**Background**

Research and bioprocess laboratories spin down cells and precipitates in 250 mL bottles. They need a fixed-angle rotor for a refrigerated floor centrifuge that carries six bottles, contains a leak and can be carried sealed to a safety cabinet. This is a premium product: safety and service life come before price.

**Goals**

- Run at 15,000 rpm with at least 30,000 x g at the outermost sample.
- Keep peak stress at that speed, with full bottles, within a third of the material's yield strength.
- Hold the contents of one broken bottle, 250 mL, at speed without liquid standing against the lid seal.
- Come off the spindle with the lid still sealed.
- Close and lock by hand, without tools, at 2 N m or less.
- Weigh no more than 12 kg empty, for one person to carry, and 16 kg loaded, for the drive.

**Constraints**

- Bottles: flat-bottomed, 61 mm diameter, 10 mm bottom corner radius, straight wall to 106 mm, up to 150 mm long over a 43 mm cap, and up to 0.35 kg full.
- Centrifuge chamber: 320 mm swing diameter, 240 mm rotor height.
- Spindle: a taper at 14° to the axis, from 30 mm diameter to a 20 mm pilot. Its flat top is 83 mm above the taper's large end and tapped 1/4-20 UNC left hand. A collar just below the taper has two opposite 5 mm drive slots on a 44 mm circle, giving 6 mm of engagement.
- Starting and braking torque: up to 20 N m.
- Loaded at 20 °C, run at 4 °C. Washed with neutral detergent, wiped with 70% ethanol, autoclaved at 121 °C.
- Volume: 600 a year.
- Maker: a precision machine shop with a forge partner. Its lathes have no face-profiling tool, and assembly is by hand.

## Design

**What 15,000 rpm asks for**

The speed is 1,571 rad/s, so ω² is 2.467 million. A full bottle weighs up to 0.35 kg with its centre of mass near 90 mm radius, and pulls 0.35 × 2.467e6 × 0.090 = 78 kN. Six of these, and the rotor's own weight, are the main load. Drive torque is small beside them: 20 N m on a 44 mm circle is 455 N at each slot.

For 30,000 x g the sample must reach 119 mm radius. That isn't what sets the size; the bottles crowding each other at their mouths is.

**Angle and radius**

I use 62 mm bores, 101 mm deep, so the bottle's straight wall is supported almost to its shoulder. The angle decides how they pack. With the outermost point at 135.9 mm, a 30° tilt leaves 1 mm or less between neighbouring mouths. At 15° the bottles need a rim opening of about 203 mm to slide out, as wide as the chamber above them, so no inturned shoulder is left to hold a spill. At 23° the webs between the mouths are about 8 mm and the opening is 167.8 mm.

The radius follows. Six bores at 60° lose 1 mm of web for every millimetre that they move inward, so at the minimum radius they would cut into each other. I keep 135.9 mm. Less 1.5 mm for the bottle's wall, the sample sees 2.467e6 × 0.1344 / 9.81 = 33,800 x g.

**One forging, with the metal where the pull is**

The outside follows the bottles: a cone parallel to the bores and an underside square to them, leaving 9 to 10 mm of metal around the cavities on those faces. The largest diameter is 290 mm.

A free ring at that radius carries ρv² = 2,810 × 228² = 146 MPa from its own weight in aluminium. Steel would carry 408 MPa and bring the rotor to about 34 kg. Titanium is strong enough, but 1.6 times as heavy as aluminium. A common 6082 alloy yields near 250 MPa, so a third of its yield is already below the ring stress. That leaves 7075-T6, with a handbook yield of 503 MPa, though less in a thick forging.

The underside is hollowed to 36 mm above the foot. Above the hollow a disc ties the cavities to the hub. The taper seat and drive pin holes sit in a 58 mm boss hanging below this disc, so they are out of the strained metal and keep their size at speed. The bore above the seat is 20.1 mm: at 20 mm the spindle's pilot would have no play, and could keep the taper from seating. Two solid 5 x 16 mm pins stand 6 mm proud for the collar's slots. At 455 N each pin sees 23 MPa in shear and, loaded halfway along the 6 mm, 455 × 3 / 12.3 = 111 MPa in bending.

A sawn disc for the body would weigh 35 kg, for a part that ends near 11 kg. At 600 a year forging dies are justified, and forging works the metal through the thick section. The blank is heat-treated, stress-relieved and turned from both ends. The cavities are then cut on an inclined indexing fixture, through the rim opening. Balancing, shot peening, polishing, thin black anodising and a spin at 1.2 times the rated speed follow.

**A spill that stays away from the seal**

Above the mouths the chamber opens to 101.5 mm radius, under a shoulder that turns in to 83.9 mm. Thrown-out liquid stands in that ring: 2π × 92 × 17.6 × 40 mm is about 400 mL, and about 370 mL once the bottles' shoulders take their share. At rest the sloping floor runs it back into the cavities.

**Closing the lid**

A thread round the rim would need no centre post, but 2 N m on a 168 mm thread clamps with only 2 / (0.2 × 0.168) = 60 N. The same torque on a central 5/8-18 thread gives 630 N, or up to about 1.5 kN if thread and washer run slippery, and the lid needn't turn on its seal. So a central knob draws the lid down.

The lip has 0.4 mm of play on diameter to enter easily. Left at that, a lid of about 0.6 kg could sit 0.2 mm off centre and pull 300 N round with the rotor. A 45° cone at the rim therefore centres it and is also the stop; the bead outside stays 0.3 mm clear.

The seals are FKM O-rings working radially, so they hold even if the knob is slightly loose. Their squeeze is 17% at the lip, 19% at the knob's journal, 16% on its shank and 20% round the threaded insert in the floor.

Sealed at 20 °C and cooled to 4 °C, the chamber loses 5.5 kPa, which holds the lid down with about 120 N. A circlip and steel washer under the lid let the unscrewing knob lift it. PTFE washers on both sides let the knob turn freely.

**Locking to the spindle without opening the lid**

One long bolt could hold both lid and rotor, but taking the rotor off would then open it. I use two concentric knobs. The wide one, 51 mm, clamps the lid. The small one, 27 mm, turns a 1/4 inch stainless stem that runs through it into the spindle. Every thread is left-handed, as the spindle's is, so both knobs tighten the same way.

The hub shortens by an estimated 0.05 mm at speed, which would slacken a plain stem. A 14 mm disc spring under the small knob, pressed 0.2 mm to about 660 N, takes this up. The torque is 0.2 × 660 × 0.00635 = 0.84 N m. The most stressed section in tension is the O-ring groove, at 660 / 15.9 = 42 MPa. Undone, the stem rises 15 mm until its retaining ring stops it, well clear of the spindle.

The lid thread isn't cut in the body, where wear would scrap a forging. It is in a stainless 316 insert, screwed into the floor on M27 x 1.5, also left-handed, so tightening the knobs tightens it. The thread lies on the dry side of its O-ring.

**Making and assembling the rest**

The lid, knobs, stem and insert are turned. The lid's convex underside is finished with a ball mill, since the lathes can't profile a face. Washers are cut from sheet. O-rings, pins, circlip, retaining ring, disc spring and stem washer are bought in standard sizes.

The drive pins go in first, then the insert with its O-ring, at 40 N m with thread lock. The lid knob takes a PTFE washer and O-ring, passes through the lid and gets the second PTFE washer, steel washer, circlip and the shank's O-ring; the lid's O-ring goes on next. The stem, with its retaining ring and O-ring fitted, goes up through the knob, followed by spring, washer, small knob and cross pin. Balance and leak checks close the job.

**Check against the brief**

- Sample field: met, 33,800 x g.
- Stress within a third of yield, 168 MPa: missed. I estimate 183 MPa in the body with full bottles, a factor of 2.7 on the handbook yield and less on that of a thick forging; still to be tested. Before release the body must be reshaped until its stress, worked out again, is within a third of the forging's measured yield.
- Spill of 250 mL: met, with about 370 mL of room.
- Removal with the lid sealed: to be tested. The small knob should come undone at an estimated 0.6 N m and the wide one at 1.3 N m, so the lid should stay clamped.
- Hand torque up to 2 N m: 0.84 N m for the spindle knob and an estimated 1.5 N m for the lid knob; to be tested.
- Empty mass of 12 kg: missed, at 12.3 kg. Taking metal from the disc would raise a stress that is already over, so the same reshaping must take the 0.3 kg from elsewhere in the body before release. The model still has the body as it was before this reshaping, with neither the stress nor the mass put right.
- Loaded mass of 16 kg: met, 14.4 kg.
- Bottles: met, but tightly. A 150 mm bottle's cap clears the lid's lip by about 6 mm, and a bottle being drawn out passes its neighbour's cap by only about 0.5 mm.
- Chamber: met, 290 mm diameter in 320 mm and 210.5 mm high in 240 mm.
- Spindle fit: to be tested. The nominal sizes match and the pilot has 0.1 mm of play, but the taper needs gauging, and the 5 mm pins still need a running tolerance, to be worked out from the measured width of the collar's slots. The model's pins don't have it yet.
- Drive torque of 20 N m: not yet shown. The pins see 111 MPa in bending, against a yield of about 240 MPa for stainless 303, as long as both slots bear along the full 6 mm. A pin bearing alone would see 222 MPa, so either a spacing tolerance that shares the load or harder pins must be settled before release.
- Autoclaving: the materials suit 121 °C, but the lid must be off, as the chamber has no vent. Repeated cycles are to be tested.
- Washing: neutral detergent and 70% ethanol suit the anodising, stainless steel, PTFE and FKM. Where the anodising wears through, 7075-T6 is prone to stress corrosion, so scratched samples must be tested under load before release.
- Cost: not costed.

Some weak spots remain. Fatigue life isn't worked out, so the rotor can't yet be given a cycle limit. Repeated spins of finished bodies to failure, with full bottles, must set one well below the earliest failure before any rotor is sold, and each must be retired when it gets there; this costs test rotors and time. The insert's port widens at speed and takes its preload away until the rotor slows, so it relies on thread lock, which has still to be proved over repeated spins and autoclaving. The lid knob has no detent and holds by friction; unless tests show that it stays tight through starts and stops, it must get a detent before release. Bleach and alkali attack the anodising.

design.py (build123d, millimetres) builds the pieces and their assembly, and ends with product, the parts list, where each made piece names the folder of its shop programs. Its other words: bodies: what moves as one, the first standing still; joins: how the copies of a body hold; joints: a tree, each at 0 in the pose drawn; after: joints that move first; holds_by: the pair that keeps a setting, or hand, or load; flexible: thin and springy; stops: copies that meet at the end of a range; order: each copy with the way it comes from, and how far; show: about six seconds of the product at work; stands: false if it is held, hung or bolted down; mounted: what a wall, door or bench holds; comes_out: pulls right out; spins: how it spins; prop: only held or worked on; hosted: borne by the machine named in part_of; part_of: the larger machine; yearly: how many are made in a year; spec: the ratings, loads, sizes and flows of such a product.

FILE: design.py
"""Fixed-angle centrifuge rotor for six 250 mL bottles: 23 degrees, 15,000 rpm, with a sealed two-knob lid."""
from math import cos, pi, radians, sin, sqrt, tan

from build123d import *


# Outlines are half sections, (radius, height); a third number rounds that corner.
EDGE = 0.5  # broken edges
KNURL_PITCH, KNURL_DEPTH = 1.2, 0.2  # on the rims of both knobs
ANGLE = 23  # of the cavities, and of the outer cone, to the axis
SIN, COS, TAN = sin(radians(ANGLE)), cos(radians(ANGLE)), tan(radians(ANGLE))

# Cavities for 250 mL flat-bottom centrifuge bottles, 61 across
PLACES = 6
SAMPLE_R = 135.9
CAVITY_D, CAVITY_DEPTH, CAVITY_CORNER = 62, 101, 10
LEAD_IN, LEAD_IN_DEPTH = 0.6, 2
CAVITY_Z = 19.5  # the middle of its floor
CAVITY_R = SAMPLE_R - CAVITY_CORNER * (1 - SIN) - (CAVITY_D / 2 - CAVITY_CORNER) * COS
MOUTH_R, MOUTH_Z = CAVITY_R - CAVITY_DEPTH * SIN, CAVITY_Z + CAVITY_DEPTH * COS

# Body, from its foot
BODY_R, WALL_R, RIM_R = 145, 106, 89.5
BAND_Z, CONE_Z, SHOULDER_Z, RIM_Z = 23, 41.5, 161, 172.5
FOOT_R = BODY_R - BAND_Z / TAN  # the underside lies square to the cavities
WAIST_Z, WAIST_BLEND = CONE_Z + (BODY_R - WALL_R) / TAN, 40
OPENING_R, OPENING_DEPTH = 83.9, 8
RIM_SEAT, RIM_LEAD, RIM_LEAD_DEPTH = 1.3, 0.8, 2.2  # a 45 degree cone that centres the lid, over a 20 degree lead-in for its O-ring
CHAMBER_R, CHAMBER_TOP, FLOOR_Z = 101.5, 158, 101  # spills collect under the shoulder, and run back into the cavities
RECESS_R, RECESS_Z, RECESS_CORNER = 74, 36, 10  # the disc above it ties the cavities to the hub at full speed
BOSS_R, BOSS_Z = 29, 12  # hangs free of the strained disc, so seat and pin holes keep their size at speed
PORT_D, PORT_DEPTH, PORT_THREAD_D, PORT_PITCH, PORT_THREAD_END, PORT_END = 28, 7, 27, 1.5, 20, 23  # M27 x 1.5, left hand, for the hub insert
PORT_CORE_D = PORT_THREAD_D - PORT_PITCH

# The centrifuge's spindle: a collar with slots for the drive pins, a taper, a pilot, and a flat top tapped 1/4-20 UNC left hand
SEAT_D, SEAT_ANGLE, PILOT_D, SPINDLE_TOP = 30, 14, 20, 95
PILOT_BORE = PILOT_D + 0.1  # runs free, so that the taper alone centres the rotor
SEAT_TOP = BOSS_Z + (SEAT_D - PILOT_BORE) / 2 / tan(radians(SEAT_ANGLE))
PIN_D, PIN_LENGTH, PIN_DEPTH, PIN_R, PIN_PRESS = 5, 16, 10, 22, 0.02  # solid drive pins, pressed to the bottom of their holes

BODY_OUTSIDE = [(FOOT_R, 0, 5), (BODY_R, BAND_Z, EDGE), (BODY_R, CONE_Z, EDGE), (WALL_R, WAIST_Z, WAIST_BLEND),
                (WALL_R, SHOULDER_Z, EDGE), (RIM_R, RIM_Z)]
BODY_RIM = [(OPENING_R + RIM_LEAD + RIM_SEAT, RIM_Z), (OPENING_R + RIM_LEAD, RIM_Z - RIM_SEAT), (OPENING_R, RIM_Z - RIM_SEAT - RIM_LEAD_DEPTH, 2)]
BODY_CHAMBER = [(OPENING_R, RIM_Z - OPENING_DEPTH), (CHAMBER_R, CHAMBER_TOP, 5), (CHAMBER_R, MOUTH_Z + (CHAMBER_R - MOUTH_R) * TAN, 2),
                (MOUTH_R - (MOUTH_Z - FLOOR_Z) / TAN, FLOOR_Z, 10)]
BODY_PORT = [(PORT_D / 2 + 0.6, FLOOR_Z), (PORT_D / 2, FLOOR_Z - 1.5), (PORT_D / 2, FLOOR_Z - PORT_DEPTH), (PORT_THREAD_D / 2, FLOOR_Z - PORT_DEPTH - EDGE),
             (PORT_THREAD_D / 2, FLOOR_Z - PORT_THREAD_END), (PORT_CORE_D / 2, FLOOR_Z - PORT_THREAD_END), (PORT_CORE_D / 2, FLOOR_Z - PORT_END),
             (PILOT_BORE / 2, FLOOR_Z - PORT_END)]
BODY_RECESS = [(RECESS_R, 0, 3), (RECESS_R - RECESS_Z * TAN, RECESS_Z, RECESS_CORNER), (BOSS_R, RECESS_Z, RECESS_CORNER), (BOSS_R, BOSS_Z)]
BODY_SEAT = [(SEAT_D / 2, BOSS_Z, 1), (PILOT_BORE / 2, SEAT_TOP)]
CAVITY = [(0, 0), (CAVITY_D / 2, 0, CAVITY_CORNER), (CAVITY_D / 2, CAVITY_DEPTH - LEAD_IN_DEPTH - 1),
          (CAVITY_D / 2 + LEAD_IN, CAVITY_DEPTH - 1), (CAVITY_D / 2 + LEAD_IN, CAVITY_DEPTH + 10), (0, CAVITY_DEPTH + 10)]
CAVITY_PLACES = [Rot(0, 0, 360 / PLACES * i) * Pos(CAVITY_R, 0, CAVITY_Z) * Rot(0, -ANGLE, 0) for i in range(PLACES)]
PIN_PLACES = [(0, PIN_R), (0, -PIN_R)]

# O-rings, FKM, drawn as they lie in their grooves: the groove's diameter, cord, width of the groove, bore as sold
LID_RING = (162.8, 3, 4, 160)
JOURNAL_RING = (19.8, 1.5, 2, 19.5)
HUB_RING = (24.8, 2, 2.7, 24)
SHANK_RING = (14, 1.78, 2.4, 14)
STEM_RING = (4.5, 1.5, 2, 4.5)


def groove(r, z, ring):
    """The four corners of a ring's groove at height z in a round face of radius r, upward."""
    bore, _, width = ring[:3]
    return [(r, z - width / 2), (bore / 2, z - width / 2), (bore / 2, z + width / 2), (r, z + width / 2)]


# Lid, from the body's rim
LID_R, LID_TOP, FLANGE_Z = 100.5, 17, 13
BEAD_R, BEAD_Z, NECK_R, NECK_Z = 90, 2.5, 86.5, 8.5
DISH_R, DISH_STEP, DISH_FLAT_R, DISH_Z, LID_WALL = 74.5, 3, 36, 9, 4
LIP_R, LIP_DEPTH, LIP_LAND, LIP_ROOT_R, LIP_ROOT = OPENING_R - 0.2, 9, 4, 76, 4
LID_RING_Z, LID_BORE = -5.6, 22.225  # reamed 7/8 inch
SEAM = 0.3  # the bead stays clear of the rim, and the lid lands on its cone
UNDER_Z = DISH_Z - LID_WALL
LID_FACE = [(DISH_R, LID_TOP, EDGE), (DISH_R - 1, LID_TOP - DISH_STEP, 2), (DISH_FLAT_R, DISH_Z), (LID_BORE / 2 + 0.4, DISH_Z), (LID_BORE / 2, DISH_Z - 0.7)]
LID_UNDERSIDE = [(LIP_R - LIP_LAND, -LIP_DEPTH), (LIP_ROOT_R, LID_TOP - DISH_STEP - LID_WALL - 1, LIP_ROOT), (DISH_FLAT_R, UNDER_Z), (LID_BORE / 2, UNDER_Z)]
LID_LIP = [(LIP_R - EDGE, -LIP_DEPTH), (LIP_R, EDGE - LIP_DEPTH), *groove(LIP_R, LID_RING_Z, LID_RING)]
LID_CONE = [(LIP_R, LIP_R - BODY_RIM[0][0]), (BODY_RIM[0][0] + SEAM, SEAM)]
LID_NECK = [(BEAD_R, SEAM, 0.8), (BEAD_R, BEAD_Z, 3), (NECK_R, NECK_Z, 2), (NECK_R, FLANGE_Z, 2), (LID_R, FLANGE_Z, EDGE)]
LID_EDGE = [(LID_R, LID_TOP, EDGE)]

# Lid knob, from the face that bears on its thrust washer
THRUST_D, THRUST_T = 32, 1  # one above the lid and one below
RETAINER_D, RETAINER_T, WASHER_BORE = 34, 1.5, 22.5
KNOB_Z = RIM_Z + DISH_Z + THRUST_T
KNOB_R, KNOB_BASE_R, KNOB_TOP_R, KNOB_RIM, KNOB_TOP = 25.5, 18.5, 21.5, (8.3, 12.5), 14
JOURNAL_R, JOURNAL_END = 11, -11.5
CLIP_GROOVE_D, CLIP_SLOT, CLIP_T = 21, 1.3, 1.2  # circlip DIN 471, 22 x 1.2
END_PLAY = 0.3  # lets the knob turn in the lid
CLIP_Z = -(2 * THRUST_T + LID_WALL + END_PLAY + RETAINER_T + CLIP_SLOT)
JOURNAL_RING_Z = -THRUST_T - LID_WALL / 2 - 0.2
SEAL_BORE, SHANK_END, SHANK_RING_Z = 17, -58.5, -56
SHANK_R = SEAL_BORE / 2 - 0.05
LID_THREAD_D, LID_PITCH, LID_THREAD_LENGTH, RELIEF = 15.875, 25.4 / 18, 10, 3  # 5/8-18 UNF, left hand
RELIEF_R = LID_THREAD_D / 2 - 1.1
KNOB_END = SHANK_END - RELIEF - LID_THREAD_LENGTH
KNOB_BORE, POCKET_D, POCKET_DEPTH = 6.5, 8.5, 22  # bore and depth
WASHER_D, WASHER_T, WASHER_SUNK = 12, 1.6, 1.1  # ISO 7089 M6
SPRING_D, SPRING_BORE, SPRING_T, SPRING_FREE, SPRING_FITTED = 14, 7.2, 0.8, 1.1, 0.9  # DIN 2093 A; keeps the stem tight as the hub shortens at speed
SPRING_SEAT_D, SPRING_SEAT_DEPTH = SPRING_D + 0.2, WASHER_SUNK + SPRING_FITTED
KNOB_SHANK = [(RELIEF_R, KNOB_END), (LID_THREAD_D / 2, KNOB_END + 1.1), (LID_THREAD_D / 2, SHANK_END - RELIEF),
              (RELIEF_R, SHANK_END - RELIEF), (RELIEF_R, SHANK_END), (SHANK_R, SHANK_END), *groove(SHANK_R, SHANK_RING_Z, SHANK_RING),
              (SHANK_R, JOURNAL_END, 0.8), (JOURNAL_R - 0.3, JOURNAL_END), (JOURNAL_R, JOURNAL_END + 0.3),
              *groove(JOURNAL_R, CLIP_Z + CLIP_SLOT / 2, (CLIP_GROOVE_D, CLIP_T, CLIP_SLOT)),
              *groove(JOURNAL_R, JOURNAL_RING_Z, JOURNAL_RING), (JOURNAL_R, 0)]
KNOB_HEAD = [(KNOB_BASE_R, 0, EDGE), (KNOB_BASE_R + 2, KNOB_RIM[0], 3), (KNOB_R, KNOB_RIM[0], EDGE), (KNOB_R, KNOB_RIM[1]), (KNOB_TOP_R, KNOB_TOP)]

# Spindle knob, from the face that bears on its washer
TOP_KNOB_Z = KNOB_Z + KNOB_TOP - WASHER_SUNK + WASHER_T
TOP_KNOB_R, TOP_KNOB_WAIST_R, TOP_KNOB_FLAT_R, TOP_KNOB_RIM, TOP_KNOB_TOP = 13.5, 6.2, 10, (8.3, 12.3), 13.5
TOP_KNOB_BORE, CROSS_PIN_D, CROSS_PIN_LENGTH, CROSS_PIN_Z = 6.4, 2.5, 12, 3.5
TOP_KNOB = [(TOP_KNOB_WAIST_R, 0), (TOP_KNOB_WAIST_R + 1, TOP_KNOB_RIM[0], 5), (TOP_KNOB_R, TOP_KNOB_RIM[0], EDGE),
            (TOP_KNOB_R, TOP_KNOB_RIM[1]), (TOP_KNOB_FLAT_R, TOP_KNOB_TOP)]

# Stem, from its tip, which screws into the centrifuge's spindle: 1/4-20 UNC, left hand
STEM_D, STEM_PITCH, STEM_THREAD, STEM_NECK, STEM_NECK_R = 6.35, 25.4 / 20, 5.5, 2.6, 2.3
STEM_Z, STEM_RING_Z = 88, 12.3
STEM_LENGTH = TOP_KNOB_Z + TOP_KNOB_TOP - STEM_Z
STEM_LIFT = 15  # until its retaining ring meets the end of the lid knob's pocket
STEM_CLIP, STEM_CLIP_D, STEM_CLIP_GAP = (5.6, 0.64, 0.74), 7.8, 4.9  # groove's diameter, thickness, groove's width
STEM_CLIP_Z = KNOB_Z + KNOB_END + POCKET_DEPTH - STEM_LIFT - STEM_Z - STEM_CLIP[1] / 2
STEM_TIP = [(STEM_NECK_R, 0), (STEM_D / 2, 0.9), (STEM_D / 2, STEM_THREAD), (STEM_NECK_R, STEM_THREAD),
            (STEM_NECK_R, STEM_THREAD + STEM_NECK), (STEM_D / 2, STEM_THREAD + STEM_NECK + 0.9), *groove(STEM_D / 2, STEM_RING_Z, STEM_RING)]
STEM_TOP = [(STEM_D / 2, STEM_LENGTH - 0.3), (STEM_D / 2 - 0.3, STEM_LENGTH)]

# Hub insert, from the chamber's floor; left-handed like the knobs, so that tightening them tightens it
HUB_R, HUB_COLLAR, HEX_AF, HEX_R, HEX_TOP, POST_R, POST_TOP, HUB_BORE = 17, 2, 27, 15.5, 8, 12, 30, 7
SPIGOT_R, SPIGOT_LENGTH, HUB_RING_Z, HUB_END = PORT_D / 2 - 0.02, 6.5, -4, -18.5  # its O-ring keeps the thread below it dry
PORT_RELIEF_R = PORT_THREAD_D / 2 - 1.15
SOCKET_D, CEILING_Z = PILOT_D + 0.5, SPINDLE_TOP + 2.5 - FLOOR_Z  # room for the spindle's top
HUB_THREAD_TOP = KNOB_Z + SHANK_END - RELIEF - FLOOR_Z
HUB_THREAD_END = HUB_THREAD_TOP - LID_THREAD_LENGTH - 1
HUB_WELL_Z = HUB_THREAD_END - RELIEF
HUB_SPIGOT = [(PORT_RELIEF_R, HUB_END), (PORT_THREAD_D / 2, HUB_END + 1.15), (PORT_THREAD_D / 2, -SPIGOT_LENGTH - RELIEF), (PORT_RELIEF_R, -SPIGOT_LENGTH - RELIEF),
              (PORT_RELIEF_R, -SPIGOT_LENGTH), (SPIGOT_R, -SPIGOT_LENGTH), *groove(SPIGOT_R, HUB_RING_Z, HUB_RING), (SPIGOT_R, 0), (HUB_R, 0, EDGE)]
HUB_POST = [(POST_R, POST_TOP, 1), (POST_R, HEX_TOP, 1), (HEX_R, HEX_TOP, EDGE), (HEX_R, HUB_COLLAR, EDGE), (HUB_R, HUB_COLLAR, EDGE)]
HUB_SOCKET = [(SOCKET_D / 2 + EDGE, HUB_END), (SOCKET_D / 2, HUB_END + 1), (SOCKET_D / 2, CEILING_Z, EDGE), (HUB_BORE / 2, CEILING_Z)]
HUB_INSIDE = [(SEAL_BORE / 2 + 0.8, POST_TOP), (SEAL_BORE / 2, POST_TOP - 1.5), (SEAL_BORE / 2, HUB_THREAD_TOP + EDGE),
              (LID_THREAD_D / 2, HUB_THREAD_TOP), (LID_THREAD_D / 2, HUB_THREAD_END), (LID_THREAD_D / 2 + 0.3, HUB_THREAD_END),
              (LID_THREAD_D / 2 + 0.3, HUB_WELL_Z), (HUB_BORE / 2 + 0.6, HUB_WELL_Z), (HUB_BORE / 2, HUB_WELL_Z - 1)]

# The user's 250 mL bottle with its cap
BOTTLE_D, BOTTLE_SHOULDER, BOTTLE_NECK_D, BOTTLE_WALL, CAP_D, CAP_Z, BOTTLE_LENGTH = 61, 106, 36, 1.5, 43, 118, 135


def section(points):
    with BuildSketch() as sketch:
        Polygon(*[p[:2] for p in points], align=None)
        for r, z, *radius in points:
            if radius:
                fillet(sketch.vertices().sort_by_distance((r, z, 0))[0], radius[0])
    return sketch.sketch


def turned(points):
    outline = section(points)
    with BuildPart() as part:
        with BuildSketch(Plane.XZ):
            add(outline)
        revolve(axis=Axis.Z)
    return part.part


def knurl(r, rim):
    """The grooves of a straight knurl on a rim of radius r, between two heights."""
    with BuildPart() as grooves:
        with BuildSketch(Plane.XY.offset(rim[0])), PolarLocations(r, round(2 * pi * r / KNURL_PITCH)):
            Rectangle(KNURL_DEPTH * sqrt(2), KNURL_DEPTH * sqrt(2), rotation=45)
        extrude(amount=rim[1] - rim[0] + EDGE)
    return grooves.part


def make_body():
    blank = turned(BODY_OUTSIDE + BODY_RIM + BODY_CHAMBER + BODY_PORT + (BODY_RECESS + BODY_SEAT)[::-1])
    cavity = turned(CAVITY)
    with BuildPart() as body:
        add(blank)
        with Locations(*CAVITY_PLACES):
            add(cavity, mode=Mode.SUBTRACT)
        with Locations(Plane.XY.offset(BOSS_Z)), Locations(*PIN_PLACES):
            Hole((PIN_D - PIN_PRESS) / 2, PIN_DEPTH)
    return body.part


def make_hub_insert():
    blank = turned(HUB_SPIGOT + HUB_POST[::-1] + HUB_INSIDE + HUB_SOCKET[::-1])
    with BuildPart() as hub:
        add(blank)
        with BuildSketch(Plane.XY.offset(HUB_COLLAR)):
            Circle(HUB_R)
            RegularPolygon(HEX_AF / 2, 6, major_radius=False, mode=Mode.SUBTRACT)
        extrude(amount=HEX_TOP, mode=Mode.SUBTRACT)
    return hub.part


def make_lid():
    return turned(LID_LIP + LID_CONE + LID_NECK + LID_EDGE + LID_FACE + LID_UNDERSIDE[::-1])


def make_lid_knob():
    blank, grooves = turned([(0, KNOB_END), *KNOB_SHANK, *KNOB_HEAD, (0, KNOB_TOP)]), knurl(KNOB_R, KNOB_RIM)
    with BuildPart() as knob:
        add(blank)
        add(grooves, mode=Mode.SUBTRACT)
        with Locations((0, 0, KNOB_TOP)):
            CounterBoreHole(KNOB_BORE / 2, SPRING_SEAT_D / 2, SPRING_SEAT_DEPTH)
        with Locations((0, 0, KNOB_END)):
            Hole(POCKET_D / 2, POCKET_DEPTH)  # the stem's retaining ring runs in it
    return knob.part


def make_spindle_knob():
    blank, grooves = turned([(0, 0), *TOP_KNOB, (0, TOP_KNOB_TOP)]), knurl(TOP_KNOB_R, TOP_KNOB_RIM)
    with BuildPart() as knob:
        add(blank)
        add(grooves, mode=Mode.SUBTRACT)
        Hole(TOP_KNOB_BORE / 2)
        with Locations(Pos(0, 0, CROSS_PIN_Z) * Rot(0, 90, 0)):
            Hole(CROSS_PIN_D / 2)
    return knob.part


def make_stem():
    blank = turned([(0, 0), *STEM_TIP, *groove(STEM_D / 2, STEM_CLIP_Z, STEM_CLIP), *STEM_TOP, (0, STEM_LENGTH)])
    with BuildPart() as stem:
        add(blank)
        with Locations(Pos(0, 0, TOP_KNOB_Z + CROSS_PIN_Z - STEM_Z) * Rot(0, 90, 0)):
            Hole(CROSS_PIN_D / 2)
    return stem.part


def washer(outer, bore, thickness):
    with BuildPart() as part:
        with BuildSketch():
            Circle(outer / 2)
            Circle(bore / 2, mode=Mode.SUBTRACT)
        extrude(amount=thickness)
    return part.part


def make_thrust_washer():
    return washer(THRUST_D, WASHER_BORE, THRUST_T)


def make_retaining_washer():
    return washer(RETAINER_D, WASHER_BORE, RETAINER_T)


def make_stem_washer():
    return washer(WASHER_D, 6.4, WASHER_T)


def make_o_ring(size):
    bore, cord = size[:2]
    with BuildPart() as ring:
        Torus((bore + cord) / 2, cord / 2)
    return ring.part


def make_circlip():
    inner, back, lug, lug_width, gap, eye = CLIP_GROOVE_D / 2, 2.8, 4.2, 4, 3.6, 2
    across = (gap + lug_width) / 2
    with BuildPart() as clip:
        with BuildSketch():
            with Locations((0, 0.2 * back)):
                Circle(inner + 0.8 * back)
            with Locations((-across, -0.6 * inner), (across, -0.6 * inner)):
                Rectangle(lug_width, inner + lug, align=(Align.CENTER, Align.MAX))
            Circle(inner + lug, mode=Mode.INTERSECT)
            Circle(inner, mode=Mode.SUBTRACT)
            Rectangle(gap, inner + 2 * lug, align=(Align.CENTER, Align.MAX), mode=Mode.SUBTRACT)
            down = sqrt((inner + lug - eye) ** 2 - across**2)
            with Locations((-across, -down), (across, -down)):
                Circle(eye / 2, mode=Mode.SUBTRACT)
        extrude(amount=CLIP_T)
    return clip.part


def make_stem_clip():
    bore, thickness, _ = STEM_CLIP
    with BuildPart() as clip:
        with BuildSketch():
            Circle(STEM_CLIP_D / 2)
            Circle(bore / 2, mode=Mode.SUBTRACT)
            Rectangle(STEM_CLIP_D, STEM_CLIP_GAP, align=(Align.MAX, Align.CENTER), mode=Mode.SUBTRACT)
        extrude(amount=thickness / 2, both=True)
    return clip.part


def make_disc_spring():  # unloaded, so it reaches into the washer that it presses
    return turned([(SPRING_D / 2, 0), (SPRING_D / 2, SPRING_T), (SPRING_BORE / 2, SPRING_FREE), (SPRING_BORE / 2, SPRING_FREE - SPRING_T)])


def make_drive_pin():
    with BuildPart() as pin:
        Cylinder(PIN_D / 2, PIN_LENGTH, align=(Align.CENTER, Align.CENTER, Align.MIN))
        chamfer(pin.edges().filter_by(GeomType.CIRCLE), EDGE)
    return pin.part


def make_cross_pin():  # ISO 8752, as it sits in its hole
    wall, taper, slot = 0.5, 0.5, 0.3
    with BuildPart() as pin:
        Cylinder(CROSS_PIN_D / 2, CROSS_PIN_LENGTH)
        chamfer(pin.edges().filter_by(GeomType.CIRCLE), taper, wall / 2)
        Hole(CROSS_PIN_D / 2 - wall)
        with Locations((CROSS_PIN_D / 2, 0)):
            Box(CROSS_PIN_D, slot, CROSS_PIN_LENGTH, mode=Mode.SUBTRACT)
    return pin.part


def make_bottle():
    r, neck, wall = BOTTLE_D / 2, BOTTLE_NECK_D / 2, BOTTLE_WALL
    outside = turned([(0, 0), (r, 0, CAVITY_CORNER), (r, BOTTLE_SHOULDER, 6), (neck, CAP_Z - 3), (neck, CAP_Z), (CAP_D / 2, CAP_Z),
                      (CAP_D / 2, BOTTLE_LENGTH, 2), (0, BOTTLE_LENGTH)])
    inside = turned([(0, wall), (r - wall, wall, CAVITY_CORNER - wall), (r - wall, BOTTLE_SHOULDER - wall, 6 - wall), (neck - wall, CAP_Z - 3 - wall),
                     (neck - wall, BOTTLE_LENGTH - wall), (0, BOTTLE_LENGTH - wall)])
    with BuildPart() as bottle:
        add(outside)
        add(inside, mode=Mode.SUBTRACT)
    return bottle.part


if __name__ == "__main__":
    pin, bottle, thrust_washer = make_drive_pin(), make_bottle(), make_thrust_washer()
    assembly = Compound(children=[
        Location((0, 0, 0)) * make_body(),  # Body-1
        *[Location((x, y, BOSS_Z + PIN_DEPTH - PIN_LENGTH)) * pin for x, y in PIN_PLACES],  # Drive pin
        Location((0, 0, FLOOR_Z)) * make_hub_insert(),  # Hub insert-1
        Location((0, 0, FLOOR_Z + HUB_RING_Z)) * make_o_ring(HUB_RING),  # Hub O-ring-1
        *[place * bottle for place in CAVITY_PLACES],  # Bottle
        Location((0, 0, RIM_Z)) * make_lid(),  # Lid-1
        Location((0, 0, RIM_Z + LID_RING_Z)) * make_o_ring(LID_RING),  # Lid O-ring-1
        Location((0, 0, KNOB_Z)) * make_lid_knob(),  # Lid knob-1
        Location((0, 0, KNOB_Z - THRUST_T)) * thrust_washer,  # Thrust washer-1
        Location((0, 0, KNOB_Z + CLIP_Z + CLIP_T + RETAINER_T)) * thrust_washer,  # Thrust washer-2
        Location((0, 0, KNOB_Z + JOURNAL_RING_Z)) * make_o_ring(JOURNAL_RING),  # Journal O-ring-1
        Location((0, 0, KNOB_Z + CLIP_Z + CLIP_T)) * make_retaining_washer(),  # Retaining washer-1
        Location((0, 0, KNOB_Z + CLIP_Z), (0, 0, 90)) * make_circlip(),  # Circlip-1
        Location((0, 0, KNOB_Z + SHANK_RING_Z)) * make_o_ring(SHANK_RING),  # Shank O-ring-1
        Location((0, 0, KNOB_Z + KNOB_TOP - SPRING_SEAT_DEPTH)) * make_disc_spring(),  # Disc spring-1
        Location((0, 0, TOP_KNOB_Z - WASHER_T)) * make_stem_washer(),  # Stem washer-1
        Location((0, 0, STEM_Z)) * make_stem(),  # Stem-1
        Location((0, 0, STEM_Z + STEM_RING_Z)) * make_o_ring(STEM_RING),  # Stem O-ring-1
        Location((0, 0, STEM_Z + STEM_CLIP_Z)) * make_stem_clip(),  # Stem retaining ring-1
        Location((0, 0, TOP_KNOB_Z)) * make_spindle_knob(),  # Spindle knob-1
        Location((0, 0, TOP_KNOB_Z + CROSS_PIN_Z), (0, 90, 0)) * make_cross_pin(),  # Cross pin-1
    ])

UP, DOWN, ORIGIN = [0, 0, 1], [0, 0, -1], [0, 0, 0]
BLACK = {"material": "aluminium 7075-T6", "finish": "black anodised aluminium"}
SPRING_STEEL = {"material": "stainless spring steel 301", "finish": "stainless steel"}
BOTTLES = [(f"bottle {i + 1}", f"Bottle-{i + 1}", list(place.position), list(place.z_axis.direction)) for i, place in enumerate(CAVITY_PLACES)]
LID_TURNS = round(360 * LID_THREAD_LENGTH / LID_PITCH)
STEM_TURNS, STEM_END = round(360 * (SPINDLE_TOP - STEM_Z) / STEM_PITCH), round(360 * STEM_LIFT / STEM_PITCH)
SPRING_TURN = round(360 * (SPRING_FREE - SPRING_FITTED) / STEM_PITCH)
BOTTLE_TRAVEL = 170
BOTTLE_GRIP = {"joint": "bottle 1", "grip": "Bottle-1", "at": list((CAVITY_PLACES[0] * Pos(0, CAP_D / 2, BOTTLE_LENGTH - 7)).position), "hold": "Body-1",
               "by": [["Bottle-1", "Body-1"]], "source": "worked"}
LID_GRIP = {"joint": "lid knob", "grip": "Lid knob-1", "at": [KNOB_R, 0, KNOB_Z + sum(KNOB_RIM) / 2], "hold": "Body-1", "source": "worked",
            "by": [["Lid knob-1", "Hub insert-1"], ["Shank O-ring-1", "Hub insert-1"], ["Journal O-ring-1", "Lid-1"], ["Thrust washer-1", "Lid-1"], ["Lid-1", "Body-1"],
                   "the lid's O-ring, which slides in the rim without turning"]}
STEM_GRIP = {"joint": "spindle knob", "grip": "Spindle knob-1", "at": [TOP_KNOB_R, 0, TOP_KNOB_Z + sum(TOP_KNOB_RIM) / 2], "hold": "Body-1", "source": "worked",
             "by": [["Stem O-ring-1", "Hub insert-1"], ["Spindle knob-1", "Stem washer-1"], "Disc spring-1", "thread in the spindle"]}


def o_ring(size):
    return {"bought": f"ORING {size[3]}x{size[1]}", "material": "rubber FKM", "finish": "black rubber"}


def thread(male, d, pitch, z, length):  # all threads are left-handed, and listed without their hand
    return [{"male": male, "d": d, "pitch": round(pitch, 3), "from": [0, 0, z], "to": [0, 0, z + length]}]


product = {
    "name": "Fixed-angle centrifuge rotor, 6 x 250 mL",
    "yearly": 600,
    "part_of": "floor centrifuge",
    "pieces": {
        "Body": {"folder": "body", **BLACK, "threads": thread(False, PORT_THREAD_D, PORT_PITCH, FLOOR_Z - PORT_THREAD_END, PORT_THREAD_END - PORT_DEPTH)},
        "Lid": {"folder": "lid", **BLACK},
        "Lid knob": {"folder": "lid_knob", **BLACK, "threads": thread(True, LID_THREAD_D, LID_PITCH, KNOB_END, LID_THREAD_LENGTH)},
        "Spindle knob": {"folder": "spindle_knob", **BLACK},
        # tightened to 40 N m, with medium-strength thread lock (anaerobic, for stainless, to 180 C) on its M27 thread only
        "Hub insert": {"folder": "hub_insert", "material": "stainless steel 316", "finish": "stainless steel",
                       "threads": thread(False, LID_THREAD_D, LID_PITCH, HUB_THREAD_END, HUB_THREAD_TOP - HUB_THREAD_END)
                       + thread(True, PORT_THREAD_D, PORT_PITCH, HUB_END, -HUB_END - SPIGOT_LENGTH - RELIEF)},
        "Stem": {"folder": "stem", "material": "stainless steel 303", "finish": "stainless steel", "threads": thread(True, STEM_D, STEM_PITCH, 0, STEM_THREAD)},
        "Thrust washer": {"folder": "thrust_washer", "material": "PTFE", "finish": "white plastic"},
        "Retaining washer": {"folder": "retaining_washer", "material": "stainless steel 304", "finish": "stainless steel"},
        "Stem washer": {"bought": "ISO7089 M6", "material": "stainless steel 304", "finish": "stainless steel"},
        "Disc spring": {"bought": f"disc spring DIN 2093 A, {SPRING_D} x {SPRING_BORE} x {SPRING_T}, stainless", **SPRING_STEEL, "flexible": True},
        "Stem retaining ring": {"bought": "crescent retaining ring for a 1/4 inch shaft, stainless", **SPRING_STEEL, "flexible": True},
        "Drive pin": {"bought": f"ISO2338 {PIN_D}x{PIN_LENGTH}", "material": "stainless steel 303", "finish": "stainless steel"},
        "Cross pin": {"bought": f"slotted spring pin ISO 8752 {CROSS_PIN_D} x {CROSS_PIN_LENGTH}, stainless", **SPRING_STEEL, "flexible": True},
        "Circlip": {"bought": "shaft circlip DIN 471 22 x 1.2, groove 21 x 1.3, stainless", "material": "stainless spring steel 301", "finish": "blackened steel", "flexible": True},
        "Lid O-ring": o_ring(LID_RING),
        "Journal O-ring": o_ring(JOURNAL_RING),
        "Shank O-ring": o_ring(SHANK_RING),
        "Stem O-ring": o_ring(STEM_RING),
        "Hub O-ring": o_ring(HUB_RING),
        # the user's bottle is drawn in one with its cap and empty, and weighed full
        "Bottle": {"bought": "centrifuge bottle 250 mL with cap, 61 x 135", "material": "PP medical", "finish": "white plastic", "grams": 300, "prop": True},
    },
    "bodies": {
        "rotor": ["Body-1", "Hub insert-1", "Hub O-ring-1", "Drive pin-1", "Drive pin-2"],
        "lid knob": ["Lid knob-1", "Thrust washer-1", "Thrust washer-2", "Journal O-ring-1", "Retaining washer-1", "Circlip-1", "Shank O-ring-1",
                     "Disc spring-1", "Stem washer-1"],
        "lid": ["Lid-1", "Lid O-ring-1"],
        "stem": ["Stem-1", "Stem O-ring-1", "Stem retaining ring-1", "Spindle knob-1", "Cross pin-1"],
        **{name: [copy] for name, copy, _, _ in BOTTLES},
    },
    "joins": [["Drive pin-1", "Body-1", "press"], ["Drive pin-2", "Body-1", "press"], ["Cross pin-1", "Spindle knob-1", "press"], ["Cross pin-1", "Stem-1", "press"],
              ["Circlip-1", "Lid knob-1", "snap"], ["Stem retaining ring-1", "Stem-1", "snap"]],
    "joints": [
        {"name": "lid knob", "type": "screw", "on": "rotor", "moves": "lid knob", "at": ORIGIN, "axis": UP, "pitch": -LID_PITCH, "range": [-LID_TURNS, 0],
         "comes_out": True, "after": {"spindle knob": -STEM_TURNS}},
        {"name": "lid swivel", "type": "hinge", "on": "lid knob", "moves": "lid", "at": [0, 0, KNOB_Z], "axis": UP, "holds_by": ["Lid O-ring-1", "Body-1"]},
        # beyond STEM_TURNS the stem is out of the spindle, and slides up without turning
        {"name": "spindle knob", "type": "screw", "on": "lid knob", "moves": "stem", "at": ORIGIN, "axis": UP, "pitch": -STEM_PITCH, "range": [-STEM_END, 0], "hosted": True},
        *[{"name": name, "type": "slide", "on": "rotor", "moves": name, "at": at, "axis": way, "range": [0, BOTTLE_TRAVEL],
           "comes_out": True, "holds_by": "hand", "after": {"lid knob": -LID_TURNS}} for name, _, at, way in BOTTLES],
    ],
    "stops": [{"joint": "lid knob", "at": 0, "between": ["Lid-1", "Body-1"]}, {"joint": "spindle knob", "at": 0, "between": ["Spindle knob-1", "Stem washer-1"]},
              {"joint": "spindle knob", "at": -STEM_END, "between": ["Stem retaining ring-1", "Lid knob-1"]},
              *[{"joint": name, "at": 0, "between": [copy, "Body-1"]} for name, copy, _, _ in BOTTLES]],
    "stands": False, "mounted": ["Body-1"],  # screwed down on the spindle at work; between runs it stands on its foot
    "spins": {"axis": UP, "at": ORIGIN},  # not freely, but driven by the centrifuge's spindle
    "order": [
        {"put": ["Body-1"]},
        {"put": ["Drive pin-1", "Drive pin-2"], "from": DOWN, "travel": 30},
        {"group": "hub", "steps": [{"put": ["Hub insert-1"]}, {"put": ["Hub O-ring-1"], "from": DOWN, "travel": 20}]},
        {"put": ["@hub"], "from": UP, "travel": 100},
        *[{"put": [copy], "from": way, "travel": 180} for _, copy, _, way in BOTTLES],
        {"group": "cover", "steps": [
            {"put": ["Lid knob-1"]},
            {"put": ["Thrust washer-1"], "from": DOWN, "travel": 80},
            {"put": ["Journal O-ring-1"], "from": DOWN, "travel": 80},
            {"put": ["Lid-1"], "from": DOWN, "travel": 90},
            {"put": ["Thrust washer-2"], "from": DOWN, "travel": 80},
            {"put": ["Retaining washer-1"], "from": DOWN, "travel": 80},
            {"put": ["Circlip-1"], "from": DOWN, "travel": 80},
            {"put": ["Shank O-ring-1"], "from": DOWN, "travel": 25},
            {"put": ["Lid O-ring-1"], "from": DOWN, "travel": 70},
            {"group": "lock", "steps": [{"put": ["Stem-1"]}, {"put": ["Stem retaining ring-1"], "from": [1, 0, 0], "travel": 10},
                                        {"put": ["Stem O-ring-1"], "from": DOWN, "travel": 20}]},
            {"put": ["@lock"], "from": DOWN, "travel": 110},
            {"put": ["Disc spring-1"], "from": UP, "travel": 20},
            {"put": ["Stem washer-1"], "from": UP, "travel": 20},
            {"put": ["Spindle knob-1"], "from": UP, "travel": 20},
            {"put": ["Cross pin-1"], "from": [1, 0, 0], "travel": 20}]},
        {"put": ["@cover"], "from": UP, "travel": 100},
    ],
    "show": [{"move": {"spin": 1800}, "seconds": 2.5}, {"move": {"spindle knob": -STEM_TURNS}, "seconds": 1},
             {"move": {"lid knob": -LID_TURNS, "lid swivel": LID_TURNS}, "seconds": 1.5},
             {"move": {"lid knob": 0, "lid swivel": 0}, "seconds": 1}, {"move": {"spindle knob": 0}, "seconds": 0.7}],
    "spec": {
        "size": [2 * BODY_R, 2 * BODY_R, TOP_KNOB_Z + TOP_KNOB_TOP], "rpm": 15000, "rcf": 34155, "range_c": [-20, 121],
        "grams": 12300,
        "mates": [["Stem-1", "1/4-20"]],  # left-handed
        "wetted": ["Bottle-1", "Body-1", "Lid-1", "Lid knob-1", "Hub insert-1", "Thrust washer-2", "Retaining washer-1", "Circlip-1",
                   "Lid O-ring-1", "Journal O-ring-1", "Shank O-ring-1", "Hub O-ring-1"],  # all but the bottle only after a leak
        "meets": ["water", "ethanol", "autoclave"],
        "loads": [{"joint": "lid knob", "newton_metres": 2}, {"joint": "spindle knob", "newton_metres": 1},
                  {"on": "Drive pin-1", "newtons": 450, "way": [1, 0, 0]},  # starting and braking
                  {"on": "Lid-1", "newtons": 140, "way": UP, "at": [0, 0, RIM_Z + UNDER_Z]}],  # the full rotor, lifted by its lid with both hands
        "acts": [
            {"act": "lower the rotor on the spindle", "mate": "drive spindle", "from": 90, "to": 0, "grip": "Body-1", "at": [BODY_R, 0, (BAND_Z + CONE_Z) / 2],
             "by": ["weight"], "curve": [[90, -120], [1, -120], [0, 0]], "source": "worked"},
            {"act": "slide a bottle in", **BOTTLE_GRIP, "from": BOTTLE_TRAVEL, "to": 0, "curve": [[BOTTLE_TRAVEL, -2.7], [CAVITY_DEPTH, -2.4], [0, -2.4]]},
            {"act": "rotor lid", **LID_GRIP, "from": -LID_TURNS, "to": 0, "curve": [[-LID_TURNS, 20], [-1500, 30], [-1100, 300], [-700, 900], [-40, 800], [0, 1500]]},
            {"act": "tighten the spindle knob", **STEM_GRIP, "from": -STEM_TURNS, "to": 0, "curve": [[-STEM_TURNS, 20], [-SPRING_TURN, 25], [0, 800]]},
            {"act": "undo the spindle knob", **STEM_GRIP, "from": 0, "to": -STEM_TURNS, "curve": [[0, 600], [-SPRING_TURN, 25], [-STEM_TURNS, 20]]},
            {"act": "lift the full rotor off the spindle", "mate": "drive spindle", "from": 0, "to": 90, "grip": "Body-1", "at": [BODY_R, 0, (BAND_Z + CONE_Z) / 2],
             "by": ["weight", "taper"], "curve": [[0, 160], [1, 138], [90, 138]], "source": "worked"},
            {"act": "undo the lid knob", **LID_GRIP, "from": 0, "to": -LID_TURNS, "curve": [[0, 1300], [-40, 800], [-900, 750], [-1500, 30], [-LID_TURNS, 20]]},
            {"act": "lift the lid off", "mate": "rotor lid", "from": 0, "to": 85, "grip": "Lid knob-1", "at": LID_GRIP["at"], "hold": "Body-1",
             "by": ["weight"], "curve": [[0, 7], [85, 7]], "source": "worked"},
            {"act": "tube from hole", **BOTTLE_GRIP, "from": 0, "to": BOTTLE_TRAVEL, "curve": [[0, 3], [CAVITY_DEPTH, 3], [BOTTLE_TRAVEL, 2.7]]},
        ],
    },
}
